We spray terraced fields, orchards and small paddies that tractors can't reach. We will fly and repair the machines ourselves, and need a battery-powered crop-spraying multicopter.

1. Supply 150 machines a year.
2. Carry 5 litres (5 kg) of water-based spray and stay up for 9 minutes on one charge. Hover with a full tank should draw no more than 2.2 kW with the spray off.
3. Use the packs that our chargers serve: 44.4 V, 10 Ah, 88 mm wide, 78 mm high, 218 mm long, 2.8 kg.
4. Spray at 3 bar and at least 2 litres a minute, over a strip 4 m wide from 1.5 m above the crop. Nothing may drip when the spray is off.
5. Weigh no more than 13 kg with its battery and an empty tank, so that one person can lift it.
6. One person must fold it without tools to stand in a pickup space 1.0 m by 1.0 m and 1.3 m high. Nothing may need unplumbing or unplugging for this.
7. Between flights, a gloved crew must refill the tank and change the pack within two minutes, without tools.
8. A failed motor with its electronics, or a broken propeller, must be changed in the field within 15 minutes, with ordinary keys and no soldering.
9. It works in pesticide mist and dust at 5 to 40 °C, and is wiped and lightly rinsed every evening.
10. It is a middle-priced working machine: cheap spares matter more to us than the lowest weight.
11. The maker is a small light-metal workshop. It can't laminate carbon fibre, and the volume won't pay for large hard moulds.

The designer's answer:

**What five litres and nine minutes ask**

I start with a budget of 10.3 kg without liquid, 2.8 kg of it the pack. With no carbon laminate the structure is aluminium, and my piece-by-piece estimate comes to 11.7 kg. I size for that: 16.7 kg at take-off, or 164 N, so 41 N for each of four rotors in hover. For control I want nearly double, 80 N each. That gives 320/164 = 1.95 g, the load case for everything that hangs on the frame.

**Four large rotors**

Six rotors are the alternative. On the same 525 mm arms, six hubs stand 525 mm apart, so propellers of 460 mm already come within 65 mm of each other. Their disc area is 1.0 m², the same as four of 560 mm, for two more arms, motors and controllers. Four win on spares. The price is that a lost rotor means a lost aircraft. So that it can't fall on anyone, the flight controller gets a fence and a height limit, both set for each field, and a cut-off that stops the other three rotors when one fails. All three are still to be tested, before any machine is released. The ground inside, and a strip outside as wide as a fall from that height at full speed can reach, down to the lowest terrace, must be clear of people, which may cost some rows beside paths.

The hubs are 742 mm apart, which leaves 182 mm between the blade tips. Hover takes about 1 N m at 4,450 rpm, or 466 W at each shaft. Four of these at 85% efficiency draw 2.2 kW. Nine minutes then use 330 Wh of the pack's 444 Wh, and the pump adds about 9 Wh.

Full thrust needs 2 N m at 6,200 rpm. A direct-drive outrunner of 170 rpm/V gives 0.056 N m/A, so 36 A makes the torque. The speed needs 36.5 V of the 44.4 V, and the rest covers losses and sag. The motor is rated 1.2 N m continuous, against 1.0 in hover. Of its two 6800 bearings the lower one takes the thrust, and the upper one floats on a spring.

**Liquid under the centre, battery above it**

A tank ahead with the battery behind would be easy to reach. But 5 kg at 150 mm ahead moves the balance by 45 mm as it drains. So the tank sits between the legs, level about the centre, with the battery over it and the hub on top. The pack slides in from the rear. Its middle lies 38 mm behind the centre and the pump 132 mm behind, which together shift the empty machine's balance about 13 mm rearward. The rear rotors carry that.

The pack is held by a padded lip in front, a turn button behind and two straps. The filler stands ahead of the pack, partly under the hub, with 79 mm above its neck, so it is filled by hose or spout.

The legs are 20 x 1.5 mm tubes. They stand upright under the arms and splay 28 degrees below the tank's shoulders, to a track of 458 mm. They carry the tank through four clamps, and two rods tie it to the hub.

**Arms that thrust holds shut**

Open, the propellers span 1.3 m, so the arms must fold. A sideways hinge has an upright pin, which thrust would tilt in its eyes, where any play shows. I fold the arms down instead, on a pin 10 mm below the tube's axis, so that thrust presses the faces above it together. The moment there is 80 N x 267 mm = 21 N m. A threaded ring runs over the seam and locks it. It needs 12 turns to clear, which is slow but leaves no loose part.

The root tube is 30 x 1.5 mm. At the outer hub clamp it sees 80 N x 423 mm = 34 N m, ignoring the legs' relief, which is 37 MPa. The 28 x 1 mm arm tube sees 33 MPa at its inner end. Against 6061-T6's yield of about 240 MPa and fatigue strength of about 95 MPa, both are low.

**Booms outside the wash**

Nozzles under the motors would be light, but they would put everything into the wash and only 742 mm wide. Two booms carry four nozzles about 0.8 m apart, the outer tips 2.42 m apart. The inner pair lies in the gap between the front and rear rotors.

Folded backward, a boom of over a metre would leave the 1 m space. Folded up, it stands 1,170 mm high. Its weight makes about 1.6 N m at the hinge. Two springs of 380 N on friction washers hold 2 x 380 x 0.4 x 11.2 mm = 3.4 N m, so it stays where it is left. In work it rests on its bracket's floor under a hooked latch.

**From tank to tip**

The outlet is at the tank's lowest point. The suction hose turns in an even half circle of 50 mm radius, so that it doesn't kink. Four 015 flat-fan tips pass 0.6 L/min each at 3 bar, 2.4 in all. A bought diaphragm pump gives 5 L/min open. Each nozzle body has its own anti-drip valve. The branch hoses carry a level bow ahead of each bracket and stay connected when the booms fold.

**Current and mist**

Full thrust takes about 130 A for seconds, through an anti-spark plug and a 125 A fuse to a board between the hub plates. Leads run inside the arms, through a 13 mm bore above each fold pin, with loose turns beyond it to feed the fold. The speed controllers are potted in their pods up to the lowest vents, so no liquid stands on them. The distribution board must be lacquered after soldering, which isn't in the model yet, and foam closes the cover's rim. The motors stay open for cooling, with enamelled windings.

**What 150 a year pays for**

Small repeated pieces earn a mould: 1,200 leg tees, 600 nozzle hangers and 600 blades of each hand a year, all in PA6-GF30. The tank is rotationally moulded in HDPE round its inserts, because a blow mould would not pay. The cover is vacuum-formed ASA with 3 degrees of draft. The hub plates and the tray are laser-cut from 2 mm aluminium, and the tray is then bent. Clamps, pods and boom brackets are milled, and forks, tongues and motor bases turned and then milled.

**Building and mending**

The pump goes on its carrier and cross tube, and the two side frames join to that. The tank is lowered in, then the leg clamps and battery tray. The hub follows with its root tubes, then arms, booms, cover, propellers and battery.

A motor, its pod and controller are one spare. Two tube screws and a pinch screw free it, and it slides off and unplugs from three connectors. A blade comes off with the two screws of its propeller.

**Check against the brief**

1. Volume: not shown; the milling and turning hours for 150 machines must be set against the workshop's capacity.
2. Payload: the tank should hold about 5.8 litres, to be tested by filling. Nine minutes hold by calculation. The 2.2 kW isn't shown: it has no margin on an assumed 85%, and air at 40 °C adds about 4%. A larger propeller or less mass must win that back; flight time and power are to be tested.
3. Packs: the bay fits 88 x 78 x 218 mm, with only 0.5 mm free behind; the packs' length tolerance must be measured and the turn button placed to suit.
4. Flow: the tips pass 2.4 L/min; pump output at 3 bar, strip width and dripping to be tested.
5. Mass: 11.7 kg by estimate, 1.4 kg over my budget but under 13 kg; to be weighed.
6. Folded size: met, at about 0.87 x 0.87 x 1.17 m with the blades turned square to their arms. Hoses and leads stay connected.
7. Two-minute turnround: no tools needed; time to be tested.
8. Field repair: ordinary keys and no soldering; time to be tested.
9. Mist, dust and rinsing: to be tested. The open motors are the weak spot; if they corrode, they need a better coating. The heat in motors and controllers at 40 °C is still to be worked out.
10. Price: not costed; the spares must be priced before release.
11. Workshop limits: met, with no carbon laminate and hard moulds only for small pieces.

Two more points stay open. The inner nozzle tips stand only 46 mm above the ground, so it needs a flat landing place; unless the buyer can promise one at every field, the legs must grow. And there is no spare rotor, which the buyer has yet to answer.

design.py (build123d, millimetres) builds the pieces and their assembly, and ends with product, the parts list, where each made piece names the folder of its shop programs. Its other words: bodies: what moves as one, the first standing still; joins: how the copies of a body hold; joints: a tree, each at 0 in the pose drawn; stops: copies that meet at the end of a range; cables: drawn only; order: each copy with the way it comes from, and how far; show: about six seconds of the product at work; carries: the load of its use; yearly: how many are made in a year; spec: the ratings, loads, sizes and flows of such a product; drives: what moves each axis; tools: tool points with their payload; balances: it walks, flies, swims or balances; tolerances: datums, sizes and fits that matter, by piece. Part 1 of 3:

FILE: design.py
"""Crop-spraying quadcopter, 5 litres: four folding arms, two folding booms, four nozzles."""

import functools
from math import acos, cos, degrees, hypot, radians, sin, sqrt, tan

from build123d import *


CUT = Mode.SUBTRACT
PLATE = 2
M3_CLEAR, M4_CLEAR, M5_CLEAR, M6_CLEAR = 3.2, 4.3, 5.3, 6.4
M3_CUT, M4_CUT, M5_CUT = 3.6, 4.6, 5.6  # in laser-cut and formed pieces
SLIP, MOULDED, BOND = 0.1, 0.2, 0.35  # play of a tube in a machined socket, in a moulded one, and on a bonded spigot
LEAD_IN = 0.8  # chamfer at the mouth of a bore
LARGE_M5, LARGE_M6 = (15, M5_CLEAR, 1.2), (18, M6_CLEAR, 1.6)  # ISO 7093 washers
VOLTS = 44.4  # twelve cells

ARM_Z, ARM_R = 392, 525
ARM_ANGLES = (45, 135, 225, 315)  # front right, front left, rear left, rear right
ROOT_D, ROOT_WALL, ROOT_START = 30, 1.5, 66
ARM_D, ARM_WALL = 28, 1

# Arm fold, measured along the arm from its seam
FOLD_R, FOLD_ANGLE = 258, 90
FOLD_DROP, FOLD_PIN_D, FOLD_PIN_L, KNUCKLE_R = 10, 4, 18, 5
KNUCKLE_W, KNUCKLE_TOP, KNUCKLE_CORNER, KNUCKLE_CLEAR = 9, -2.8, 2.2, 6
FOLD_BORE, FOLD_WEB, LEAD_BORE, LEAD_RISE, LOOM_D = 18, 10, 13, 3.5, 10
FOLD_PIN_GRIP = 0.04  # the coiled pin springs out in all three eyes, and brakes an arm that is let go
CONNECTOR_R, BULLET_D, BULLET_L, SIGNAL_PLUG = 446, 6.4, 28, (20, 8, 4)  # where the pod unplugs, in the arm tube
SLEEVE_D, SEAT_D, LOCK_PITCH = 31, 33, 1.5
LOCK_D, LOCK_L, LOCK_THREAD_L, LOCK_TRAVEL = 38, 27, 9, 18
SEAT_L, FORK_L, TONGUE_L, SPIGOT_L, COLLAR_L, COLLAR_D = 11, 37, 40, 24, 3, 35
SEAL_BORE, SEAL_CORD, SEAL_GROOVE_D, SEAL_GROOVE = 30.5, 1.5, 30.6, (7, 9)  # O-ring that keeps the lock ring from shaking loose
NOSE_L = LOCK_TRAVEL - SEAT_L
FOLD_STOP = SEAT_D / 2 - FOLD_DROP

# Motor pod, measured from the middle of its top face
POD_RISE, POD_H, POD_W, POD_BACK, POD_DECK = 21, 35, 50, 42, 3
POD_SLEEVE_D, POD_SLEEVE_L, POD_SCREW_X, POD_LEAD_D = 34, 28, -60, 20
POD_EAR_W, POD_EAR_DROP, POD_EAR_L, POD_PINCH_DROP, POD_SLIT, POD_SLIT_L = 12, 24, 13, 19.5, 2.5, 22
POD_BAYS = ((-8, 48, 46), (-3.5, 69, 30))  # middle, length, width of the controller's room
POD_CORNER, POD_PHASE_D, POD_BULKHEAD = 4.2, 8.4, 4
LID_SCREWS = [(x, y) for x in (-37, 21) for y in (-19.5, 19.5)]
VENT_L, VENT_W = 19, 3.2
VENTS = [(x, z) for x in (-19, 3) for z in (-9, -16, -23)]
POTTING_TOP = VENTS[-1][1] - VENT_W / 2  # level with the lowest vents, so that no liquid stands in the pod
ESC_X, ESC_L, ESC_W, ESC_CORNER, ESC_RISE, ESC_PAD, ESC_LEAD_HOLE, BOARD = -8, 46, 44, 4, 2.5, 3, 2.8, 1.6
ESC_NOSE_L, ESC_NOSE_W, ESC_SCREWS, ESC_SPACER_D = 15, 28, [(0, 0), (26, 0)], 6  # a screw on each side of the bridges
ESC_PAD_X, ESC_PAD_SIZE = 10, (12, 40)  # gap filler under the bridges
ESC_POWER, ESC_SIGNAL = [(-19, y) for y in (4, -4)], (-21, 13)  # lead pads
ESC_PHASES = [(19.5, y) for y in (-13, 0, 13)]
ESC_CANS, ESC_CAN_D, ESC_PARTS_H = [(-15.8, -15.2), (31.8, -7.8), (31.8, 7.8)], 11, 2.8  # the inlet capacitors, and the height of all other parts

# Motor: 6215 outrunner, heights above the pod
MOTOR_D, MOTOR_H = 70, 39
FOOT_D, FOOT_H, FLOOR_H, RIM_H, RIM_WALL = 42, 3, 6, 11, 1.5
MOTOR_PCD, BASE_VENT_D, BASE_VENT_R, BASE_VENTS, SHAFT_CLEAR = 35, 9, 26.5, 8, 18
BOSS_D, BOSS_SHOULDER_D, BOSS_H, BOSS_BORE = 24, 27, 30, 17
STATOR_D, STATOR_Z, STATOR_H, SLOTS, POLES, AIR_GAP = 62, 14, 15, 24, 28, 0.4
SHAFT_D, BEARING_D, BEARING_W, INNER_RING_D = 10, 19, 5, 12.9  # sealed 6800 bearings
PRELOAD = (BEARING_D - 0.4, 16, 1)  # the lower bearing takes the thrust; the upper one slides in its seat on this wave spring
RING_Z, RING_BORE, CAP_Z, CAP_STEP = 12, 67, 33, 37
WINDOW_D, WINDOW_R, WINDOWS = 15, 23.5, 6
PILOT_D, PILOT_H, END_WASHER = 12, 3, 1.5

# Propeller, 22 x 7.5 inch: 41 N and 1 N m at 4450 rpm in hover, 80 N and 2 N m at its top speed, where each blade pulls 2 kN on its eye
TOP_RPM = 6200
BLADE_PIVOT, PROP_PLATE, PROP_PLATE_W, BLADE_LAND = 16, 4, 21, 0.9
BLADE_ROOT_D, BLADE_ROOT_H, BLADE_WASHER_D = 30, 6.5, 16
BLADE_BORE, BLADE_SPRING, BLADE_WASHER, BLADE_SCREW_HOLE = 10, 0.7, 1.5, 4.1
BLADE_GAP = BLADE_SPRING + BLADE_ROOT_H + BLADE_WASHER
BLADE_BUSH = (BLADE_BORE - MOULDED, BLADE_SCREW_HOLE, BLADE_GAP)
BLADE_ANGLES = (-15, -15, -15, 65)
BLADE_ROWS = [  # from the pivot: leading edge, chord, thickness, twist
    (2, 13, 26, 5, 0), (17, 13, 28, 5.4, 2), (35, 14.5, 36, 5.3, 14), (58, 18, 46, 4.7, 20), (85, 19.5, 50, 4.1, 17), (130, 17.5, 46, 3.3, 12.5),
    (180, 13.5, 37, 2.7, 9.5), (225, 9, 27, 2.1, 7.5), (250, 5, 19, 1.7, 6.5), (264, 1, 9, 1.4, 6)]

# Hub
CLAMP_W, CLAMP_T, CLAMP_HALF, CLAMP_GAP, CLAMP_BOLT = 46, 8, 18, 0.4, 19
CLAMP_R = (70, 102)
HUB_FLAT, HUB_DIAGONAL = 105, 116
UPPER_INSET, UPPER_NOTCH, UPPER_WINDOW = 9, (64, 84), (54, 58)
LOWER_Z, UPPER_Z = ARM_Z - CLAMP_HALF - PLATE, ARM_Z + CLAMP_HALF
MAIN_LEAD_AT, MAIN_LEAD_D, PUMP_LEAD_AT, PUMP_LEAD_D = (82, 0), 25, (-76, 0), 16  # the pump's plug passes its hole
MAIN_LEAD, MAIN_LEAD_Y = 6.5, 3.9  # 8 AWG, and how far each of the pair lies off the grommet's middle
RIM_SEAL_W, RIM_SEAL_H, ARM_SEAL_T = 8, 9.5, 6.4  # foam under the cover's rim and behind its notches, as cut
COVER_Z, COVER_H, COVER_WALL, COVER_FLAT, COVER_DIAGONAL, COVER_DRAFT, COVER_CORNER = 381, 45, 2, 103, 114, 3, 6
COVER_TOP = COVER_Z + COVER_H
PDB_SIZE, PDB_DIAGONAL, PDB_SPACER, DECK_RISE, DECK_SIZE = (54, 50), 44, 5, 18, (44, 94)
XT60_PINS, XT60_PITCH = 28.6, 7.2  # radius and pitch of the XT60PW sockets' pins
PDB_POSTS = [(x, y) for x in (-12, 12) for y in (-42, 42)]
PDB_BATTERY, PDB_PUMP, PDB_LOGIC = [(44, y) for y in (6.5, -6.5)], (-44, 0), (0, 34)
PDB_Z = LOWER_Z + PLATE + PDB_SPACER
DECK_Z = PDB_Z + BOARD + DECK_RISE
FC_SIZE, FC_PAD, RECEIVER_SIZE, RECEIVER_Y = (40, 56, 16), 3, (36, 22, 8), -69
MAST_AT, MAST_D, MAST_FOOT_H, MAST_SOCKET, DISH_Z, GNSS_Z, GNSS_D, GNSS_H = (-44, 58), 5, 44, 12, 477, 490, 54, 6
MAST_HEAD, MAST_SCREW_Z, GNSS_LEAD_AT, GNSS_LEAD_D = 6, 39, (-24, 66), 13
ANTENNA_AT, LAMP_AT = (20, 404), (0, 400)

# Landing gear
TUBE_D, LEG_WALL, BOOM_WALL, LEG_CHAMFER = 20, 1.5, 1, 0.5
LEG_XY, KNEE_Z, SPLAY, KNEE_R = 101, 258, 28, 60
LEG_R = LEG_XY * sqrt(2)
SKID_L, SKID_SLEEVE_D, BAR_Z = 520, 34, 122
SHIN = (KNEE_Z - SKID_SLEEVE_D / 2) / cos(radians(SPLAY))
BAR_DOWN = (KNEE_Z - BAR_Z) / cos(radians(SPLAY))
BAR_X = LEG_XY + BAR_DOWN * sin(radians(SPLAY))
TEE_L, TEE_D, SOCKET_D, TEE_FLOOR, TEE_BOLT, TEE_END, TEE_BOSS = 28, 25, 24, 11.5, 24, 32, 12.6
HEAD_L, HEAD_D, HEAD_FLOOR, HEAD_BOLT, HEAD_END, HEAD_BOSS = 30, 35, 17, 32, 44, 17.6
SKID_SLEEVE_L = SKID_L / 2 - LEG_XY - TEE_L / 2
KNEE_CLAMP_D, KNEE_CLAMP_T, KNEE_TAB, KNEE_EAR_W, KNEE_EAR_L, KNEE_PINCH, KNEE_SLIT = 29, 10, 39, 14, 25, 20, 2.5

# Tank: each lobe is a core of rows (height, half width, rear, front), rounded all over by its edge radius
TANK_WALL, TANK_CREASE, TANK_TOP, SHOULDER_Z, SUMP_Z = 3, 6, 273, 268, 118
TANK_LOBES = [
    (12, [(152, 42, -54, 54), (212, 76, -138, 138), (TANK_TOP - 12, 76, -138, 138)]),
    (12, [(154, 50, -35, 35), (210, 119, -54, 54), (238, 119, -54, 54), (SHOULDER_Z - 12, 103, -54, 54)]),
    (8, [(SUMP_Z + 8, 13, -50, -23), (156, 47, -62, -22)])]
INSERTS = [(x * (LEG_XY - KNEE_TAB), y * LEG_XY) for x, y in ((1, 1), (1, -1), (-1, -1), (-1, 1))]
INSERT_WAIST = (8, -7, -4)  # diameter, from, to
INSERT_D, INSERT_L, INSERT_CLEAR = 10, 10, 7  # the wide holes over the inserts take up the tank's shrinkage
STRUTS, STRUT_D, COLUMN_D, COLUMN_SEAT_Z, COLUMN_SEAT_D, ROD_L = [(x, 42) for x in (102, -102)], 14, 8, 202, 20, 100
TANK_SLEEVE = (COLUMN_D, 0.8, COLUMN_SEAT_Z, SHOULDER_Z, [])  # carries the mould's heat to the column's wall, stays in it, and takes the nut's squeeze
FILLER_Y, FILLER_HOLE, FILLER_BORE, FILLER_THREAD, FILLER_PITCH, FILLER_H, FILLER_D = 108, 46, 42, 52, 2, 20, 58
OUTLET_Y, OUTLET_HOLE, OUTLET_D, OUTLET_H, OUTLET_BORE, G14, G14_PITCH = -36, 14, 24, 24, 8, 13.157, 1.337  # G1/4 port

# Battery bay
TRAY_Z, TRAY_W, TRAY_REAR, TRAY_FRONT, TRAY_PAD = TANK_TOP + KNEE_CLAMP_T, 174, -146, 111, 3
BATTERY_W, BATTERY_H, BATTERY_REAR, BATTERY_L = 88, 78, -147, 218
BATTERY_Z = TRAY_Z + PLATE + TRAY_PAD
STRAP_W, STRAP_T, STRAPS_Y = 20, 1.5, (-90, 20)  # both pass clear of the hub's screw heads, which leave 4 over the pack
RAIL_D, RAIL_WALL, RAIL_X, RAIL_Z, RAIL_REAR, RAIL_L, POST_D, POSTS_Y = 18, 2, 78, 308, -138, 220, 14, (-125, 69)
LIP_W, LIP_H, LIP_BEND, LIP_PAD = 80, 22, 2, (70, 12)  # the pack's front stop
LIP_Y = BATTERY_REAR + BATTERY_L + TRAY_PAD
STOP_D, STOP_H, STOP_FOOT, STOP_CHORD, STOP_PIVOT, STOP_SPRING, STOP_STUD = 24, 15, 2.5, 7, 6, 0.6, 9  # a quarter turn frees the pack
STOP_DISC = (12.5, 6.2)  # disc spring DIN 2093 C12.5 on the pivot, its rim against the tray
STOP_AT = (-40, BATTERY_REAR - STOP_D / 2 - 0.5)
SOCKET_X, SOCKET_RISE, SOCKET_PITCH, SOCKET_FLANGE = -7, 24, 32, (40, 14, 3)  # XT90 panel socket, measured from the rail at its rear bolt
SADDLE_W, SADDLE_Y, SADDLE_TOP, HOLDER_WALL = 22, (-8, 22), 13, (8, 12)  # its holder
FUSE_Y, FUSE_W, FUSE_L, FUSE_H = -46, 21, 48, 13

# Pump
PUMP_Y, PUMP_W, PUMP_BOTTOM, PUMP_HEAD, PUMP_NECK, PUMP_TOP, PORT_Z = -132, 46, 80, 95, 143, 173, 107
PUMP_MOUNTS = [(x, z) for x in (-15, 15) for z in (123, 139)]
PUMP_SCREWS = [(x, z) for x in (-18, 18) for z in (100, 119, 138)]
CARRIER_W, CARRIER_T, CARRIER_BEND, CARRIER_LIP, CARRIER_TOP, CARRIER_BOLTS = 48, 4, 4, 128, 146, (-15, 15)
BARB, COLLET = 1.04, 0.97  # a barb stretches its hose, a push-in fitting bites into it
HOSE_CLAMP_X = 33
ELBOW_Z, TEE_AT, HOSE_D, HOSE_BORE, BRANCH_D, LINE_D, LINE_BORE = 80, (-131, 12, 97), 12, 8, 8, 4, 2.5
SUCTION_REACH, SUCTION_BEND = 134, hypot(PUMP_Y - OUTLET_Y, PORT_Z - ELBOW_Z) / 2  # loop from the tank to the pump

BOOM_RISE, BOOM_FOLD, BOOM_L, NOZZLES = 6.5, 90, 1035, (235, 1031)
EYE_D, EYE_L, EYE_SOCKET_D, EYE_END, EYE_PIN, EYE_PIN_D = 24.4, 25.2, 25, 46, 22, 3
EYE_BORE, PIN_RIDGES = TUBE_D + 0.3, EYE_PIN_D + 0.1
BOOM_WASHER, BOOM_SPRING = 1, 1.5  # on each side of the eye; their 3 N m of friction holds the boom at any angle against its weight's 1.6
BRACKET_W, BRACKET_TOP, BRACKET_BACK, BRACKET_NOSE, BRACKET_DROP = 45, 14.5, 21, 33, 27
BRACKET_SLOT = EYE_L + 2 * (BOOM_WASHER + BOOM_SPRING)
BRACKET_BOSS_L, BRACKET_BOLT, CROSS_END, BRACKET_RELIEF = 21, 33, 19, 8.4
BRACKET_SCREW_Y = (BRACKET_W + BRACKET_SLOT) / 4
LATCH_T, LATCH_DROP, LATCH_OPEN, LATCH_WALL, LATCH_GAP, LATCH_PLAY, LATCH_CORNER = 10, 20, 70, 7, 0.6, 0.4, 2.2
LATCH_BORE, LATCH_BOSS, LATCH_WASHER = 7.1, 14, 1  # a disc spring and a friction washer set about 12 N at the horn
LATCH_BUSH = (LATCH_BORE - SLIP, M5_CLEAR, LATCH_WASHER + LATCH_T + LATCH_GAP)
HANGER_D, HANGER_L, HANGER_SLIT, HANGER_LUG, HANGER_BOLT, HANGER_DROP, HANGER_RIB, NOZZLE_TAB = 27, 22, 4.4, 2.8, 16.7, 20.5, 17, 3
NOZZLE_DROP, NOZZLE_BARB, NOZZLE_CAP_Z, NOZZLE_TIP, STUB_ANGLE, PUSH_IN = 27, 50, 74, 103, 42, 10
REDUCER_AT, REDUCER_L, LINE_SAG = (102, -39), 38, 8
LOOP_U, LOOP_Y, LOOP_R = 31, 85, 26  # level bow in each branch hose, ahead of its bracket


# ---------------------------------------------------------------- features used throughout
def lathe(profile, plane=Plane.XY, mode=Mode.ADD):
    """Revolves a half section of (radius, height) about the plane's normal."""
    with BuildSketch(Plane(plane.origin, plane.x_dir, -plane.y_dir)) as half:
        Polygon(*profile, align=None)
    revolve(half.sketch, Axis(plane.origin, plane.z_dir), mode=mode)


def rod(start, way, d, length, mode=Mode.ADD):
    with BuildSketch(Plane(start, z_dir=way)) as disc:
        Circle(d / 2)
    extrude(disc.sketch, length, mode=mode)


def bore(start, way, d, length):
    rod(start, way, d, length, CUT)


def cross_hole(middle, way, d, length=60):
    bore(Vector(middle) - Vector(way).normalized() * length / 2, way, d, length)


def lead_in(mouth, out, d):
    """Chamfers the mouth of a bore."""
    lathe([(0, 0), (d / 2 + LEAD_IN, 0), (d / 2, -LEAD_IN), (0, -LEAD_IN)], Plane(mouth, z_dir=out), CUT)


def block(x, y, z, corner=0, mode=Mode.ADD):
    """A box between the given limits, with rounded upright edges."""
    with BuildSketch(Plane.XY.offset(z[0])) as plan:
        with Locations((sum(x) / 2, sum(y) / 2)):
            RectangleRounded(x[1] - x[0], y[1] - y[0], corner) if corner else Rectangle(x[1] - x[0], y[1] - y[0])
    extrude(plan.sketch, z[1] - z[0], mode=mode)


def octagon(flat_x, flat_y, diagonal):
    x, y = diagonal * sqrt(2) - flat_y, diagonal * sqrt(2) - flat_x
    return [(flat_x, -y), (flat_x, y), (x, flat_y), (-x, flat_y), (-flat_x, y), (-flat_x, -y), (-x, -flat_y), (x, -flat_y)]


def polar(r, angle, across=0):
    a = radians(angle)
    return r * cos(a) - across * sin(a), r * sin(a) + across * cos(a)


def facing(origin, way):
    return Location(Plane(origin, z_dir=way))


def flat(points, z, way=(0, 0, 1)):
    return [facing((x, y, z), way) for x, y in points]


def tube(d, wall, start, end, holes=()):
    """A tube along x with cross holes (place, direction, diameter)."""
    with BuildPart() as part:
        with BuildSketch(Plane.YZ.offset(start)):
            Circle(d / 2)
            Circle(d / 2 - wall, mode=CUT)
        extrude(amount=end - start)
        for x, way, size in holes:
            cross_hole((x, 0, 0), way, size)
    return part.part


def ring(outer, inner, height):
    with BuildPart() as part:
        lathe([(inner / 2, 0), (outer / 2, 0), (outer / 2, height), (inner / 2, height)])
    return part.part


X, Y, Z = Vector(1, 0, 0), Vector(0, 1, 0), Vector(0, 0, 1)

# ---------------------------------------------------------------- hub
CLAMP_HOLES = [polar(r, a, s * CLAMP_BOLT) for a in ARM_ANGLES for r in CLAMP_R for s in (1, -1)]
COVER_HOLES = [p for p in CLAMP_HOLES if hypot(*p) < sum(CLAMP_R) / 2 and abs(p[0]) > abs(p[1])]
SUNK_HOLES, SUNK_D = [p for p in CLAMP_HOLES if abs(p[0]) < BATTERY_W / 2], 6.2  # over the battery the bolts' heads lie in the plate and bear on the clamps


def make_lower_plate():
    with BuildPart() as part:
        with BuildSketch() as plan:
            Polygon(*octagon(HUB_FLAT, HUB_FLAT, HUB_DIAGONAL), align=None)
            fillet(plan.vertices(), 4)
            with Locations(*STRUTS):
                Circle(9)
                Circle(M5_CUT / 2, mode=CUT)
            with Locations(MAIN_LEAD_AT):
                Circle(MAIN_LEAD_D / 2, mode=CUT)
            with Locations(PUMP_LEAD_AT):
                Circle(PUMP_LEAD_D / 2, mode=CUT)
            with Locations(*CLAMP_HOLES, *PDB_POSTS):
                Circle(M3_CUT / 2, mode=CUT)
            with Locations(*SUNK_HOLES):
                Circle(SUNK_D / 2, mode=CUT)
        extrude(amount=PLATE)
    return part.part


def make_rim_seal():
    """Lies on the lower plate's edge from one arm seal to the next."""
    with BuildPart() as part:
        with BuildSketch():
            Polygon(*octagon(HUB_FLAT, HUB_FLAT, HUB_DIAGONAL), align=None)
            Polygon(*octagon(HUB_FLAT - RIM_SEAL_W, HUB_FLAT - RIM_SEAL_W, HUB_DIAGONAL - RIM_SEAL_W), align=None, mode=CUT)
            with Locations((CLAMP_W / 2 * sqrt(2), 0)):
                Rectangle(2 * HUB_FLAT, 2 * HUB_FLAT, rotation=-45, align=(Align.MIN, Align.MIN), mode=Mode.INTERSECT)
        extrude(amount=RIM_SEAL_H)
    return part.part


def make_arm_seal():
    with BuildPart() as part:
        block((-CLAMP_W / 2, CLAMP_W / 2), (-CLAMP_HALF, CLAMP_HALF), (0, ARM_SEAL_T))
        cross_hole((0, 0, 0), Z, ROOT_D)
    return part.part


def make_upper_plate():
    with BuildPart() as part:
        with BuildSketch() as plan:
            flat = HUB_FLAT - UPPER_INSET
            Polygon(*octagon(flat, flat, HUB_DIAGONAL - UPPER_INSET), align=None)
            with PolarLocations(flat, 4):
                Rectangle(2 * (flat - UPPER_NOTCH[1]), UPPER_NOTCH[0], mode=CUT)
            Polygon(*octagon(UPPER_WINDOW[0], *UPPER_WINDOW), align=None, mode=CUT)
            fillet(plan.vertices(), 3)
            with Locations(*CLAMP_HOLES):
                Circle(M3_CUT / 2, mode=CUT)
        extrude(amount=PLATE)
    return part.part


def make_root_clamp():
    """One half; the tube runs along z."""
    with BuildPart() as part:
        block((-CLAMP_W / 2, CLAMP_W / 2), (CLAMP_GAP / 2, CLAMP_HALF), (-CLAMP_T / 2, CLAMP_T / 2))
        cross_hole((0, 0, 0), Z, ROOT_D)
        for x in (-CLAMP_BOLT, CLAMP_BOLT):
            cross_hole((x, 0, 0), Y, M3_CLEAR)
    return part.part


def make_deck():
    with BuildPart() as part:
        with BuildSketch():
            RectangleRounded(*DECK_SIZE, 8)
            RectangleRounded(20, 36, 6, mode=CUT)
            with Locations(*PDB_POSTS):
                Circle(M3_CUT / 2, mode=CUT)
        extrude(amount=PLATE)
    return part.part


def make_pad(width, length, thickness):
    with BuildPart() as part:
        block((-width / 2, width / 2), (-length / 2, length / 2), (0, thickness), 3)
    return part.part


def make_controller_pad():
    return make_pad(*FC_SIZE[:2], FC_PAD)


def make_distribution_board():
    with BuildPart() as part:
        with BuildSketch():
            Polygon(*octagon(*PDB_SIZE, PDB_DIAGONAL), align=None)
            with Locations(*PDB_POSTS):
                Circle(M3_CLEAR / 2, mode=CUT)
            with Locations(*PDB_BATTERY):
                Circle(2.2, mode=CUT)
            with Locations(*(polar(XT60_PINS, a, s * XT60_PITCH / 2) for a in ARM_ANGLES for s in (1, -1))):
                Circle(1.35, mode=CUT)
        extrude(amount=BOARD)
    return part.part


def cover_body(inset, below=0):
    """The cover's outside, or with inset its inside, from z = -below up."""
    grow = below * tan(radians(COVER_DRAFT)) - inset
    with BuildPart() as part:
        with BuildSketch(Plane.XY.offset(-below)) as plan:
            Polygon(*octagon(COVER_FLAT + grow, COVER_FLAT + grow, COVER_DIAGONAL + grow), align=None)
            fillet(plan.vertices(), COVER_CORNER + 4 + grow)
        extrude(amount=COVER_H - inset + below, taper=COVER_DRAFT)
        fillet(part.edges().group_by(Axis.Z)[-1], COVER_CORNER - inset)
    return part.part


def on_rear_face(x, z):
    """A place on the cover's leaning rear face, its z pointing out."""
    return Pos(x, -COVER_FLAT + (z - COVER_Z) * tan(radians(COVER_DRAFT)), z) * Rot(90 - COVER_DRAFT, 0, 0)


COVER_TOP_HOLES = [*((p, M3_CUT) for p in COVER_HOLES), (MAST_AT, M6_CLEAR), (GNSS_LEAD_AT, GNSS_LEAD_D)]
COVER_REAR_HOLES = [(Plane(Pos(0, 0, -COVER_Z) * on_rear_face(*at)), d) for at, d in ((ANTENNA_AT, M6_CLEAR), (LAMP_AT, 5.1))]
COVER_NOTCH = ROOT_D + 2


def make_cover():
    with BuildPart() as part:
        add(cover_body(0))
        add(cover_body(COVER_WALL, 1), mode=CUT)
        for angle in ARM_ANGLES[:2]:
            with BuildSketch(Plane.YZ.rotated((0, 0, angle))):
                SlotCenterToCenter(2 * (ARM_Z - COVER_Z), COVER_NOTCH, rotation=90)
            extrude(amount=2 * COVER_DIAGONAL, both=True, mode=CUT)
        for at, d in COVER_TOP_HOLES:
            cross_hole((*at, COVER_H), Z, d, 10)
        for face, d in COVER_REAR_HOLES:
            cross_hole(face.origin, face.z_dir, d, 10)
    return part.part


MAST_FOOT = [(0, -8), (2.4, -8), (3, -7.4), (3, 0), (9, 0), (9, 2), (MAST_HEAD, 5), (MAST_HEAD, 6), (4.5, 6), (4.5, MAST_SCREW_Z - 5), (MAST_HEAD, MAST_SCREW_Z - 5),
             (MAST_HEAD, MAST_FOOT_H - 0.5), (MAST_HEAD - 0.5, MAST_FOOT_H), (0, MAST_FOOT_H)]
DISH_H = GNSS_Z - DISH_Z
DISH = [(0, 0), (4, 0), (4.5, 0.5), (4.5, 3), (12, 8), (21, DISH_H - 2), (21, DISH_H), (0, DISH_H)]
DISH_SOCKET = 9


def make_mast_foot():
    with BuildPart() as part:
        lathe(MAST_FOOT)
        bore((0, 0, MAST_FOOT_H), -Z, MAST_D + SLIP, MAST_SOCKET)
        bore((0, 0, MAST_SCREW_Z), X, 3, MAST_HEAD)
    return part.part


MAST_Z = COVER_TOP + MAST_FOOT_H - MAST_SOCKET
MAST_L = DISH_Z + DISH_SOCKET - MAST_Z


def make_mast():
    with BuildPart() as part:
        rod((0, 0, 0), Z, MAST_D, MAST_L)
    return part.part


def make_dish():
    with BuildPart() as part:
        lathe(DISH)
        bore((0, 0, 0), Z, MAST_D + SLIP, DISH_SOCKET)
    return part.part


# ---------------------------------------------------------------- arms
FORK_SCREW, TONGUE_SCREW = -FORK_L - SPIGOT_L / 2, TONGUE_L + SPIGOT_L / 2
ROOT_TUBE = (ROOT_D, ROOT_WALL, ROOT_START, FOLD_R - FORK_L, [(LEG_R, Y, M3_CLEAR), (FOLD_R + FORK_SCREW, Y, M3_CLEAR)])
ARM_TUBE = (ARM_D, ARM_WALL, FOLD_R + TONGUE_L, ARM_R - POD_BACK, [(FOLD_R + TONGUE_SCREW, Y, M3_CLEAR), (ARM_R + POD_SCREW_X, Y, M3_CLEAR)])
FORK_SPIGOT, TONGUE_SPIGOT = (ROOT_D - BOND) / 2 - ROOT_WALL, (ARM_D - BOND) / 2 - ARM_WALL
FORK_SHOULDER = COLLAR_L - FORK_L
FORK = [(0, -FORK_L - SPIGOT_L), (FORK_SPIGOT - 0.8, -FORK_L - SPIGOT_L), (FORK_SPIGOT, -FORK_L - SPIGOT_L + 0.8), (FORK_SPIGOT, FORK_SHOULDER),
        (SLEEVE_D / 2, FORK_SHOULDER), (SEAT_D / 2, FORK_SHOULDER + 1), (SEAT_D / 2, -NOSE_L - 1), (SLEEVE_D / 2, -NOSE_L), (SLEEVE_D / 2, KNUCKLE_R), (0, KNUCKLE_R)]
STOP_RING = (COLLAR_D, 2 * FORK_SPIGOT + 2 * SLIP, COLLAR_L)
TONGUE = [(0, -KNUCKLE_R), (SEAT_D / 2, -KNUCKLE_R), (SEAT_D / 2, SEAT_L), (COLLAR_D / 2 + 0.5, SEAT_L), (COLLAR_D / 2 + 0.5, SEAT_L + COLLAR_L),
          (SLEEVE_D / 2, SEAT_L + COLLAR_L), (SLEEVE_D / 2, TONGUE_L - 1), (SLEEVE_D / 2 - 1, TONGUE_L), (TONGUE_SPIGOT, TONGUE_L),
          (TONGUE_SPIGOT, TONGUE_L + SPIGOT_L - 0.8), (TONGUE_SPIGOT - 0.8, TONGUE_L + SPIGOT_L), (0, TONGUE_L + SPIGOT_L)]
LOCK_MOUTH = (SEAT_D + SLIP) / 2
LOCK_RING = [(SEAT_D / 2, 0), (LOCK_D / 2 - 1, 0), (LOCK_D / 2, 1), (LOCK_D / 2, LOCK_L - 0.5), (LOCK_D / 2 - 0.5, LOCK_L), (LOCK_MOUTH + 0.5, LOCK_L),
             (LOCK_MOUTH, LOCK_L - 0.5), (LOCK_MOUTH, LOCK_THREAD_L), (SEAT_D / 2, LOCK_THREAD_L)]


def make_root_tube():
    return tube(*ROOT_TUBE)


def make_arm_tube():
    return tube(*ARM_TUBE)


def knuckle_cut(x):
    """Takes away what stands beyond the seam toward x, all but a half round about the pin."""
    with BuildSketch(Plane.XZ) as side:
        with Locations((x * 5, 0)):
            Rectangle(10, 2 * LOCK_D)
        with Locations((0, -FOLD_DROP)):
            Circle(KNUCKLE_R, mode=CUT)
    extrude(side.sketch, LOCK_D, both=True, mode=CUT)


def knuckle_slot(y, x, top):
    with BuildSketch(Plane.YZ.offset(x[0])) as end:
        with Locations((sum(y) / 2, top - SEAT_D / 2)):
            RectangleRounded(y[1] - y[0], SEAT_D, KNUCKLE_CORNER)
    extrude(end.sketch, x[1] - x[0], mode=CUT)


def make_fork():
    with BuildPart() as part:
        lathe(FORK, Plane.YZ)
        knuckle_cut(1)
        knuckle_slot((-KNUCKLE_W / 2 - SLIP, KNUCKLE_W / 2 + SLIP), (-FOLD_STOP, KNUCKLE_CLEAR), LEAD_RISE)
        bore((-FOLD_WEB, 0, 0), -X, FOLD_BORE, 60)
        cross_hole((0, 0, LEAD_RISE), X, LEAD_BORE, 2 * FOLD_WEB + 2)
        lead_in((0, 0, LEAD_RISE), X, LEAD_BORE)
        cross_hole((0, 0, -FOLD_DROP), Y, FOLD_PIN_D)
        cross_hole((FORK_SCREW, 0, 0), Y, 3)
    return part.part


def make_tongue():
    with BuildPart() as part:
        lathe(TONGUE, Plane.YZ)
        lathe([(SEAL_GROOVE_D / 2, SEAL_GROOVE[0]), (SEAT_D, SEAL_GROOVE[0]), (SEAT_D, SEAL_GROOVE[1]), (SEAL_GROOVE_D / 2, SEAL_GROOVE[1])], Plane.YZ, CUT)
        knuckle_cut(-1)
        for y in ((KNUCKLE_W / 2, 22), (-22, -KNUCKLE_W / 2)):
            knuckle_slot(y, (-KNUCKLE_CLEAR, KNUCKLE_CLEAR), KNUCKLE_TOP)
        bore((FOLD_WEB, 0, 0), X, FOLD_BORE, 60)
        cross_hole((0, 0, LEAD_RISE), X, LEAD_BORE, 2 * FOLD_WEB + 2)
        lead_in((0, 0, LEAD_RISE), -X, LEAD_BORE)
        cross_hole((0, 0, -FOLD_DROP), Y, FOLD_PIN_D)
        cross_hole((TONGUE_SCREW, 0, 0), Y, 3)
    return part.part


def make_stop_ring():
    return ring(*STOP_RING)


def make_lock_ring():
    with BuildPart() as part:
        lathe(LOCK_RING)
    return part.part


MOTOR_HOLES = [polar(MOTOR_PCD / 2, a) for a in ARM_ANGLES]
ESC_HOLES = [(ESC_X + x, y) for x, y in ESC_SCREWS]
POD_MOUTH = -POD_BACK - POD_SLEEVE_L
POD_PINCH = (POD_MOUTH + POD_EAR_L / 2, 0, -POD_RISE - POD_PINCH_DROP)
POD_PINCH_SEAT = POD_EAR_W / 2 - 0.5


def pod_plan():
    with BuildSketch() as plan:
        Circle(MOTOR_D / 2)
        with Locations((-POD_BACK / 2, 0)):
            Rectangle(POD_BACK, POD_W)
        Rectangle(4 * POD_BACK, POD_W, mode=Mode.INTERSECT)
        fillet([v for v in plan.vertices() if v.X > 1 or v.X < 1 - POD_BACK], 3)
    return plan.sketch


def make_pod():
    with BuildPart() as part:
        extrude(pod_plan(), -POD_H)
        with BuildSketch(Plane((POD_MOUTH, 0, -POD_RISE), Y, X)) as end:
            Circle(POD_SLEEVE_D / 2)
            with Locations((0, -POD_EAR_DROP / 2)):
                Rectangle(POD_EAR_W, POD_EAR_DROP)
            fillet(end.vertices().group_by(Axis.Y)[1], POD_CORNER)
            fillet(end.vertices().group_by(Axis.Y)[0], 2.5)
        extrude(amount=POD_SLEEVE_L)
        block((POD_MOUTH + POD_EAR_L, -POD_BACK), (-POD_W, POD_W), (-2 * POD_H, -POD_RISE - POD_SLEEVE_D / 2 - 0.5), mode=CUT)
        for x, length, width in POD_BAYS:
            block((x - length / 2, x + length / 2), (-width / 2, width / 2), (-POD_H, -POD_DECK), POD_CORNER, CUT)
        bore((POD_MOUTH, 0, -POD_RISE), X, ARM_D + SLIP, POD_SLEEVE_L)
        lead_in((POD_MOUTH, 0, -POD_RISE), -X, ARM_D + SLIP)
        bore((-POD_BACK, 0, -POD_RISE), X, POD_LEAD_D, 8)
        with BuildSketch(Plane((POD_MOUTH, 0, -POD_RISE))):
            SlotOverall(2 * POD_SLIT_L, POD_SLIT)
        extrude(amount=-POD_H, mode=CUT)
        with BuildSketch(Plane.XZ):
            with Locations(*VENTS):
                SlotOverall(VENT_L, VENT_W)
        extrude(amount=POD_W, both=True, mode=CUT)
        for at, d in (((0, 0), SHAFT_CLEAR), ((BASE_VENT_R, 0), POD_PHASE_D), *((p, M4_CLEAR) for p in MOTOR_HOLES)):
            bore((*at, 0), -Z, d, POD_DECK)
        for at in LID_SCREWS:
            bore((*at, -POD_H), Z, 3, 9)
        cross_hole((POD_SCREW_X, 0, -POD_RISE), Y, 3)
        bore(POD_PINCH, Y, 3, POD_EAR_W)
        bore(POD_PINCH, -Y, M3_CLEAR, POD_EAR_W)
        bore(Vector(POD_PINCH) - Y * POD_PINCH_SEAT, -Y, 6, POD_EAR_W)
    return part.part


def make_pod_lid():
    with BuildPart() as part:
        extrude(pod_plan(), PLATE)
        for at in (*LID_SCREWS, *ESC_HOLES):
            cross_hole((*at, 0), Z, M3_CUT)
    return part.part


def esc_plan():
    with BuildSketch() as plan:
        RectangleRounded(ESC_L, ESC_W, ESC_CORNER)
        with Locations((ESC_L / 2, 0)):
            RectangleRounded(2 * ESC_NOSE_L, ESC_NOSE_W, ESC_CORNER)
        fillet([v for v in plan.vertices() if abs(v.X - ESC_L / 2) + abs(abs(v.Y) - ESC_NOSE_W / 2) < 0.01], 1)
    return plan.sketch


def make_speed_controller():
    with BuildPart() as part:
        extrude(esc_plan(), BOARD)
        for at in ESC_SCREWS:
            cross_hole((*at, 0), Z, M3_CLEAR)
        for at in (*ESC_POWER, *ESC_PHASES):
            cross_hole((*at, 0), Z, ESC_LEAD_HOLE)
    return part.part


def make_potting():
    """Fills the bottom of the pod: it buries the speed controller and its lead joints, and seals the lid."""
    board = ESC_RISE - POD_H
    with BuildPart() as part:
        for x, length, width in POD_BAYS:
            block((x - length / 2, x + length / 2), (-width / 2, width / 2), (-POD_H, POTTING_TOP), POD_CORNER)
        extrude(Pos(ESC_X, 0, board) * esc_plan(), BOARD + ESC_PARTS_H, mode=CUT)
        with Locations((ESC_X + ESC_PAD_X, 0, -POD_H)):
            add(make_pad(*ESC_PAD_SIZE, ESC_RISE), mode=CUT)
        for at in ESC_HOLES:
            bore((*at, -POD_H), Z, ESC_SPACER_D + 0.4, POD_H)
        for x, y in ESC_CANS:
            bore((ESC_X + x, y, board + BOARD), Z, ESC_CAN_D, POD_H)
        bore((-POD_BACK, 0, -POD_RISE), X, POD_LEAD_D + 2, POD_BULKHEAD + 1)
    return part.part


# ---------------------------------------------------------------- motor and propeller
BOSS_R = (BOSS_D - 0.04) / 2  # bond line under the stator
BASE_OUTSIDE = [(0, 0), (FOOT_D / 2, 0), (FOOT_D / 2, FOOT_H), (MOTOR_D / 2 - 1, FOOT_H), (MOTOR_D / 2, FOOT_H + 1), (MOTOR_D / 2, RIM_H),
                (BOSS_SHOULDER_D / 2, RIM_H), (BOSS_SHOULDER_D / 2, STATOR_Z), (BOSS_R, STATOR_Z), (BOSS_R, BOSS_H - 0.5), (BOSS_R - 0.5, BOSS_H), (0, BOSS_H)]
SEAT_R, FLOAT_R, FLOAT_Z = (BEARING_D - 0.01) / 2, (BEARING_D + 0.02) / 2, BOSS_H - BEARING_W - PRELOAD[2]  # M7 below, G7 above
BASE_INSIDE = [(0, 0), (SEAT_R + 0.3, 0), (SEAT_R, 0.3), (SEAT_R, BEARING_W), (BOSS_BORE / 2, BEARING_W), (BOSS_BORE / 2, FLOAT_Z),
               (FLOAT_R, FLOAT_Z), (FLOAT_R, BOSS_H - 0.3), (FLOAT_R + 0.3, BOSS_H), (0, BOSS_H)]
BASE_VENT_AT = [polar(BASE_VENT_R, k * 360 / BASE_VENTS) for k in range(BASE_VENTS)]
CAP_FIT = (RING_BORE - 0.04) / 2  # bond line in the magnet ring
BELL_CAP = [(0, BOSS_H), (INNER_RING_D / 2, BOSS_H), (INNER_RING_D / 2, BOSS_H + 1), (9, CAP_Z), (CAP_FIT - 0.5, CAP_Z), (CAP_FIT, CAP_Z + 0.5),
            (CAP_FIT, CAP_STEP), (MOTOR_D / 2, CAP_STEP), (MOTOR_D / 2, CAP_STEP + 0.5), (MOTOR_D / 2 - 1.5, MOTOR_H), (0, MOTOR_H)]
WINDOW_AT = [polar(WINDOW_R, (k + 0.5) * 360 / WINDOWS) for k in range(WINDOWS)]
CAP_BORE = SHAFT_D - 0.03  # press on the shaft
SHAFT = [(0, 0.3), (SHAFT_D / 2 - 0.5, 0.3), (SHAFT_D / 2, 1.2), (SHAFT_D / 2, MOTOR_H), (PILOT_D / 2, MOTOR_H), (PILOT_D / 2, MOTOR_H + PILOT_H - 0.5),
         (PILOT_D / 2 - 0.5, MOTOR_H + PILOT_H), (0, MOTOR_H + PILOT_H)]
SHAFT_TAP = 11
BEARING_SPACER = (12.5, SHAFT_D + SLIP, BOSS_H - 2 * BEARING_W)
SHAFT_WASHER = (12.5, M5_CLEAR, END_WASHER)


def make_motor_base():
    with BuildPart() as part:
        lathe(BASE_OUTSIDE)
        lathe(BASE_INSIDE, mode=CUT)
        with BuildSketch(Plane.XY.offset(FLOOR_H)):
            Circle(MOTOR_D / 2 - RIM_WALL)
            Circle(BOSS_SHOULDER_D / 2, mode=CUT)
        extrude(amount=RIM_H, mode=CUT)
        for at, d in (*((p, BASE_VENT_D) for p in BASE_VENT_AT), *((p, 4) for p in MOTOR_HOLES)):
            bore((*at, 0), Z, d, FLOOR_H)
    return part.part


def make_bell_cap():
    with BuildPart() as part:
        lathe(BELL_CAP)
        for at, d in (((0, 0), CAP_BORE), ((BLADE_PIVOT, 0), 4), ((-BLADE_PIVOT, 0), 4), *((p, WINDOW_D) for p in WINDOW_AT)):
            bore((*at, 0), Z, d, MOTOR_H)
    return part.part


def make_motor_shaft():
    with BuildPart() as part:
        lathe(SHAFT)
        bore((0, 0, 0), Z, 5, SHAFT_TAP)
    return part.part


def make_bearing_spacer():
    return ring(*BEARING_SPACER)


def make_shaft_washer():
    return ring(*SHAFT_WASHER)


def make_stator():
    with BuildPart() as part:
        with BuildSketch(Plane.XY.offset(STATOR_Z)):
            Circle(STATOR_D / 2)
            Circle(STATOR_D / 2 - 1.5, mode=CUT)
            with PolarLocations(STATOR_D / 2, SLOTS, 180 / SLOTS):
                Rectangle(5, 1.8, mode=CUT)
            with PolarLocations(24, SLOTS):
                Rectangle(12, 2.6)
            Circle(19)
            Circle(BOSS_D / 2, mode=CUT)
        extrude(amount=STATOR_H)
    return part.part


def make_winding():
    with BuildPart() as part:
        with BuildSketch(Plane((20.4, 0, STATOR_Z + STATOR_H / 2), Y, X)) as turn:
            SlotOverall(STATOR_H + 6, 5.1, rotation=90)
            Rectangle(2.6, STATOR_H, mode=CUT)
        coil = extrude(amount=8.6, mode=Mode.PRIVATE)
        with PolarLocations(0, SLOTS):
            add(coil)
        lathe([(23, RIM_H - 1), (28, RIM_H - 1), (28, RIM_H + 0.6), (23, RIM_H + 0.6)])
    return part.part


def make_magnet_ring():
    with BuildPart() as part:
        lathe([(RING_BORE / 2, RING_Z), (MOTOR_D / 2, RING_Z), (MOTOR_D / 2, CAP_STEP), (RING_BORE / 2, CAP_STEP)])
        with BuildSketch(Plane.XY.offset(STATOR_Z)):
            with PolarLocations(STATOR_D / 2 + AIR_GAP, POLES):
                Rectangle(2.6, 5.6, align=(Align.MIN, Align.CENTER))
        extrude(amount=STATOR_H)
    return part.part


def make_propeller_plate():
    with BuildPart() as part:
        with BuildSketch():
            SlotCenterToCenter(2 * BLADE_PIVOT, PROP_PLATE_W)
            Circle((PILOT_D + SLIP) / 2, mode=CUT)
            with GridLocations(2 * BLADE_PIVOT, 0, 2, 1):
                Circle(BLADE_SCREW_HOLE / 2, mode=CUT)
        extrude(amount=PROP_PLATE)
    return part.part


def make_blade_bush():
    return ring(*BLADE_BUSH)


def aerofoil(x, lead, chord, thickness, twist, hand):
    """One section of the blade: cambered, with a land at each edge for the mould's parting."""
    def skin(side):
        stations = (0, 0.02, 0.08, 0.2, 0.35, 0.55, 0.78, 1)
        camber = 0.03 * chord * min(x / 55, 1)
        return [(hand * (lead - s * chord), (0.4 - s) * chord * tan(radians(twist)) + 4 * camber * s * (1 - s)
                 + side * (BLADE_LAND + (thickness - BLADE_LAND) * 2.6 * sqrt(s) * (1 - s)) / 2) for s in stations]
    with BuildSketch(Plane.YZ.offset(x)) as section:
        with BuildLine():
            upper, lower = Spline(*skin(1)), Spline(*skin(-1))
            Line(upper @ 0, lower @ 0)
            Line(upper @ 1, lower @ 1)
        make_face()
    return section.sketch


def make_blade(hand=1):
    """hand 1 turns anticlockwise seen from above."""
    r, h = BLADE_ROOT_D / 2, BLADE_ROOT_H / 2
    with BuildPart() as part:
        loft([aerofoil(*row, hand) for row in BLADE_ROWS])
        lathe([(0, -h), (r - 0.2, -h), (r, 0), (r - 0.2, h), (0, h)])
        cross_hole((0, 0, 0), Z, BLADE_BORE, 10)
        block((-r - 1, 0.3 - r), (-r, r), (-r, r), mode=CUT)  # flat for the gate
    return part.part


def make_blade_ccw():
    return make_blade(1)


def make_blade_cw():
    return make_blade(-1)


# ---------------------------------------------------------------- landing gear
def tee_fitting(length, d, eye_d, socket_d, floor, end, bosses, root=0):
    """An eye along x with a socket along z; bosses (height, half length) carry the cross bolts."""
    with BuildPart() as part:
        rod((-length / 2, 0, 0), X, d, length)
        lathe([(0, root), (socket_d / 2, root), (socket_d / 2, end - 1), (socket_d / 2 - 0.6, end), (0, end)])
        for z, half in bosses:
            lathe([(0, -half), (3.8, -half), (4.3, 0), (3.8, half), (0, half)], Plane((0, 0, z), X, Y))
        r, s, e = eye_d / 2, (TUBE_D + MOULDED) / 2, length / 2
        lathe([(0, -e), (r + 0.5, -e), (r, 0.5 - e), (r, e - 0.5), (r + 0.5, e), (0, e)], Plane.YZ, CUT)
        lathe([(0, floor), (s, floor), (s, end - 0.5), (s + 0.5, end), (0, end)], mode=CUT)
        for z, half in bosses:
            cross_hole((0, 0, z), Y, M3_CLEAR)
    return part.part


def make_tee():
    return tee_fitting(TEE_L, TEE_D, TUBE_D + MOULDED, SOCKET_D, TEE_FLOOR, TEE_END, [(0, TEE_BOSS), (TEE_BOLT, TEE_BOSS)])


def make_leg_head():
    return tee_fitting(HEAD_L, HEAD_D, ROOT_D + MOULDED, TEE_D, HEAD_FLOOR, HEAD_END, [(0, HEAD_BOSS), (HEAD_BOLT, TEE_BOSS)])


def boom_eye_moulding():
    return tee_fitting(EYE_L, EYE_D, EYE_BORE, EYE_SOCKET_D, TEE_FLOOR, EYE_END, [], 4)


def make_boom_eye():
    with BuildPart() as part:
        add(boom_eye_moulding())
        cross_hole((0, 0, EYE_PIN), Y, EYE_PIN_D)
    return part.part


THIGH = ARM_Z - HEAD_FLOOR - KNEE_Z
KNEE_TANGENT = KNEE_R * tan(radians(SPLAY / 2))
DOWN_LEG, ACROSS_LEG = Vector(sin(radians(SPLAY)), 0, -cos(radians(SPLAY))), Vector(cos(radians(SPLAY)), 0, sin(radians(SPLAY)))

def make_leg():
    """The origin is the knee. Of the two holes at the top, a leg uses one and its neighbours the other."""
    with BuildPart() as part:
        with BuildLine():
            FilletPolyline((0, 0, THIGH), (0, 0, 0), DOWN_LEG * (SHIN - TEE_FLOOR), radius=KNEE_R)
        with BuildSketch(Plane.XY.offset(THIGH)):
            Circle(TUBE_D / 2)
            Circle(TUBE_D / 2 - LEG_WALL, mode=CUT)
        sweep()
        chamfer([end.outer_wire().edge() for end in part.faces().filter_by(GeomType.PLANE)], LEG_CHAMFER)
        for way in (X + Y, X - Y):
            cross_hole((0, 0, ARM_Z - HEAD_BOLT - KNEE_Z), way, M3_CLEAR)
        for down in (BAR_DOWN, SHIN - TEE_BOLT):
            cross_hole(DOWN_LEG * down, ACROSS_LEG, M3_CLEAR)
    return part.part


BAR_TURN = radians(SPLAY - BOOM_RISE)
SKID = (TUBE_D, LEG_WALL, -SKID_L / 2, SKID_L / 2, [(x, Y, M3_CLEAR) for x in (-LEG_XY, LEG_XY)])
SIDE_BAR = (TUBE_D, LEG_WALL, TEE_FLOOR - LEG_XY, LEG_XY - TEE_FLOOR,
            [*((s * (LEG_XY - TEE_BOLT), Y, M3_CLEAR) for s in (-1, 1)), (BRACKET_SCREW_Y, Vector(0, -sin(BAR_TURN), cos(BAR_TURN)), M4_CLEAR)])
CROSS_TUBE = (TUBE_D, LEG_WALL, CROSS_END - BAR_X, BAR_X - CROSS_END,
              [*((s * (BAR_X - BRACKET_BOLT), Z, M3_CLEAR) for s in (-1, 1)), *((x, Z, M4_CLEAR) for x in CARRIER_BOLTS)])
SKID_SLEEVE = (SKID_SLEEVE_D, (SKID_SLEEVE_D - TUBE_D) / 2, 0, SKID_SLEEVE_L, [])
BOOM = (TUBE_D, BOOM_WALL, TEE_FLOOR, TEE_FLOOR + BOOM_L, [(EYE_PIN, Z, PIN_RIDGES)])
RAIL = (RAIL_D, RAIL_WALL, RAIL_REAR, RAIL_REAR + RAIL_L, [(y, Z, M4_CLEAR) for y in POSTS_Y])


def make_skid():
    return tube(*SKID)


def make_side_bar():
    return tube(*SIDE_BAR)


def make_cross_tube():
    return tube(*CROSS_TUBE)


def make_skid_sleeve():
    return tube(*SKID_SLEEVE)


def make_boom():
    return tube(*BOOM)


def make_rail():
    return tube(*RAIL)


def make_knee_clamp():
    with BuildPart() as part:
        with BuildSketch() as plan:
            Circle(KNEE_CLAMP_D / 2)
            with Locations((-KNEE_TAB / 2, 0)):
                SlotCenterToCenter(KNEE_TAB, 14)
            with Locations((0, KNEE_EAR_L / 2)):
                Rectangle(KNEE_EAR_W, KNEE_EAR_L)
            fillet([v for v in plan.vertices() if abs(hypot(v.X, v.Y) - KNEE_CLAMP_D / 2) < 0.01], 2.2)
            Circle((TUBE_D + SLIP) / 2, mode=CUT)
            with Locations((0, KNEE_EAR_L)):
                Rectangle(KNEE_SLIT, 2 * KNEE_EAR_L, mode=CUT)
            with Locations((-KNEE_TAB, 0)):
                Circle(INSERT_CLEAR / 2, mode=CUT)
        extrude(amount=KNEE_CLAMP_T / 2, both=True)
        for out in (Z, -Z):
            lead_in(out * KNEE_CLAMP_T / 2, out, TUBE_D + SLIP)
        bore((0, KNEE_PINCH, 0), X, M4_CLEAR, KNEE_EAR_W)
        bore((0, KNEE_PINCH, 0), -X, 4, KNEE_EAR_W)
    return part.part


# ---------------------------------------------------------------- tank, battery bay, pump carrier
def lobe(edge, rows):
    with BuildPart() as part:
        for z, half, rear, front in rows:
            with BuildSketch(Plane((0, (rear + front) / 2, z))):
                Rectangle(2 * half, front - rear)
        loft(ruled=True)
        offset(amount=edge, kind=Kind.ARC)
    return part.part


@functools.cache
def tank_body(inset):
    """The tank's outside, or with inset the room in it. Two columns and four insert bosses are moulded in."""
    with BuildPart() as part:
        for edge, rows in TANK_LOBES:
            add(lobe(edge - inset, rows))
            if rows is not TANK_LOBES[0][1]:
                fillet(part.edges(Select.NEW), TANK_CREASE + inset)
        for at in STRUTS:
            r, seat, corner = COLUMN_SEAT_D / 2 + inset, COLUMN_SEAT_Z + inset, inset + 1
            lathe([(0, seat - 50), (r + 2, seat - 50), (r, seat - corner), (r - 0.3 * corner, seat - 0.3 * corner), (r - corner, seat), (COLUMN_D / 2 + inset, seat + inset / 4),
                   (COLUMN_D / 2 + inset, TANK_TOP), (0, TANK_TOP)], Plane((*at, 0)), CUT)
            rims = part.edges(Select.NEW)
            fillet(rims.filter_by_position(Axis.Z, 0, seat), 4.5 - inset)
            if inset:  # the melt rounds the corner under the strut
                fillet([e for e in part.edges() if any(e.is_same(rim) for rim in rims) and e.center().Z > seat], 1.2)
        for at in INSERTS:
            r, depth = INSERT_D / 2 + inset, INSERT_L + inset
            d, low, high = INSERT_WAIST
            side = [(r, -1.4 * inset), (r + 0.4 * inset, -inset)] if inset else [(r, low), (d / 2, low), (d / 2, high), (r, high), (r, 0)]
            lathe([(0, -depth), (r - inset / 2 - 0.5, -depth), (r, inset / 2 + 0.5 - depth), *side, (0, -inset)], Plane((*at, TANK_TOP)), CUT)
    return part.part


def make_tank():
    with BuildPart() as part:
        add(tank_body(0))
        add(tank_body(TANK_WALL), mode=CUT)
        cross_hole((0, FILLER_Y, TANK_TOP), Z, FILLER_HOLE, 12)
        cross_hole((0, OUTLET_Y, SUMP_Z), Z, OUTLET_HOLE, 12)
    return part.part


STRAINER_LIP, STRAINER_SEAT_D, STRAINER_SEAT, GASKET_T, GASKET_SQUEEZE, CAP_DEPTH, CAP_TOP, CAP_VENT = 1, 45, 1.2, 2, 0.4, 16, 3, 6
FILLER_NECK = [(FILLER_BORE / 2, -TANK_WALL), (FILLER_HOLE / 2 - 0.5, -TANK_WALL), (FILLER_HOLE / 2, 0.5 - TANK_WALL), (FILLER_HOLE / 2, 0), (FILLER_D / 2, 0),
               (FILLER_D / 2, 3), (FILLER_THREAD / 2 - 1.5, 3), (FILLER_THREAD / 2 - 1.5, 7), (FILLER_THREAD / 2, 7), (FILLER_THREAD / 2, FILLER_H - 1.5),
               (FILLER_THREAD / 2 - 1.5, FILLER_H), (STRAINER_SEAT_D / 2, FILLER_H), (STRAINER_SEAT_D / 2, FILLER_H - STRAINER_SEAT), (FILLER_BORE / 2, FILLER_H - STRAINER_SEAT)]
FILLER_CAP = [(FILLER_THREAD / 2, -CAP_DEPTH), (FILLER_D / 2, -CAP_DEPTH), (FILLER_D / 2, CAP_TOP - 1), (FILLER_D / 2 - 1, CAP_TOP), (CAP_VENT / 2, CAP_TOP),
              (CAP_VENT / 2, 0), (FILLER_THREAD / 2, 0)]
GASKET = (FILLER_THREAD + 0.6, FILLER_BORE - 2, GASKET_T)
OUTLET_TAP = 14
OUTLET_BOSS = [(OUTLET_BORE / 2, TANK_WALL), (OUTLET_BORE / 2, OUTLET_TAP - OUTLET_H), (G14 / 2, OUTLET_TAP - OUTLET_H), (G14 / 2, -OUTLET_H),
               (OUTLET_D / 2 - 1, -OUTLET_H), (OUTLET_D / 2, 1 - OUTLET_H), (OUTLET_D / 2, 0), (OUTLET_HOLE / 2, 0), (OUTLET_HOLE / 2, TANK_WALL - 0.5),
               (OUTLET_HOLE / 2 - 0.5, TANK_WALL)]
STRUT_L, STRUT_TAP = LOWER_Z - SHOULDER_Z, 18
STRUT = [(0, 0), (STRUT_D / 2 - 0.5, 0), (STRUT_D / 2, 0.5), (STRUT_D / 2, STRUT_L - 0.5), (STRUT_D / 2 - 0.5, STRUT_L), (0, STRUT_L)]
RAIL_POST = (POST_D, M4_CLEAR, RAIL_Z - RAIL_D / 2 - TRAY_Z - PLATE)
LIP_ROOT = LIP_Y - LIP_BEND - 4
POSTS = [(x, y) for x in (RAIL_X, -RAIL_X) for y in POSTS_Y]


def turned(profile):
    with BuildPart() as part:
        lathe(profile)
    return part.part


def make_filler_neck():
    return turned(FILLER_NECK)


def make_filler_cap():
    return turned(FILLER_CAP)


def make_cap_gasket():
    return ring(*GASKET)


def make_outlet_boss():
    return turned(OUTLET_BOSS)


def make_tank_sleeve():
    return tube(*TANK_SLEEVE)


def make_rail_post():
    return ring(*RAIL_POST)


def make_strut():
    with BuildPart() as part:
        lathe(STRUT)
        bore((0, 0, 0), Z, 6, STRUT_TAP)
        bore((0, 0, STRUT_L), -Z, 5, STRUT_TAP)
    return part.part


def tray_floor():
    with BuildPart() as part:
        with BuildSketch() as plan:
            with Locations((0, (TRAY_REAR + TRAY_FRONT) / 2)):
                Rectangle(TRAY_W, TRAY_FRONT - TRAY_REAR)
            with Locations((STOP_AT[0], TRAY_REAR)):
                Rectangle(STOP_D, 2 * (TRAY_REAR - STOP_AT[1]) + STOP_D)
            with Locations((0, TRAY_FRONT)):  # room for the filler
                Rectangle(100, 2 * (TRAY_FRONT - LIP_ROOT), mode=CUT)
            with Locations((TRAY_W / 2, -16), (-TRAY_W / 2, -16)):  # waist
                Rectangle(56, 140, mode=CUT)
            fillet(plan.vertices(), 4)
            with Locations(*((0, y) for y in (-108, -42, 24))):
                RectangleRounded(48, 54, 8, mode=CUT)
            with Locations(*((s * (BATTERY_W / 2 + STRAP_T), y) for s in (1, -1) for y in STRAPS_Y)):
                SlotOverall(STRAP_W + 6, 2 * STRAP_T + 1, rotation=90, mode=CUT)
            with Locations(*INSERTS):
                Circle(INSERT_CLEAR / 2, mode=CUT)
            with Locations(*POSTS):
                Circle(M4_CUT / 2, mode=CUT)
            with Locations(STOP_AT):
                Circle((STOP_PIVOT + 0.3) / 2, mode=CUT)
        extrude(amount=PLATE)
    return part.part


def make_tray():
    with BuildPart() as part:
        add(tray_floor())
        with BuildSketch(Plane.YZ) as lip:
            Polygon((LIP_ROOT, 0), (LIP_Y + PLATE, 0), (LIP_Y + PLATE, LIP_H), (LIP_Y, LIP_H), (LIP_Y, PLATE), (LIP_ROOT, PLATE), align=None)
            for corner, radius in (((LIP_Y, PLATE), LIP_BEND), ((LIP_Y + PLATE, 0), LIP_BEND + PLATE)):
                fillet(lip.vertices().sort_by_distance(corner)[0], radius)
        extrude(amount=LIP_W / 2, both=True)
    return part.part


def make_front_pad():
    return make_pad(*LIP_PAD, TRAY_PAD)


STOP_NECK = -PLATE - STOP_SPRING
STOP_END = STOP_NECK - STOP_STUD
BATTERY_STOP = [(0, STOP_END), (1.5, STOP_END), (2, STOP_END + 0.5), (2, STOP_NECK - 1.3), (1.5, STOP_NECK - 1.3), (1.5, STOP_NECK), (STOP_PIVOT / 2, STOP_NECK),
                (STOP_PIVOT / 2, 0), (STOP_D / 2, 0), (STOP_D / 2, STOP_H - 1), (STOP_D / 2 - 1, STOP_H), (0, STOP_H)]


def make_battery_stop():
    """A turn button. Its finger is round about the pivot, so the pack's push can't turn it; turned aside, the pack slides over its foot."""
    with BuildPart() as part:
        lathe(BATTERY_STOP)
        block((-STOP_D, STOP_D), (-STOP_D, STOP_CHORD), (STOP_FOOT, STOP_H), mode=CUT)
    return part.part
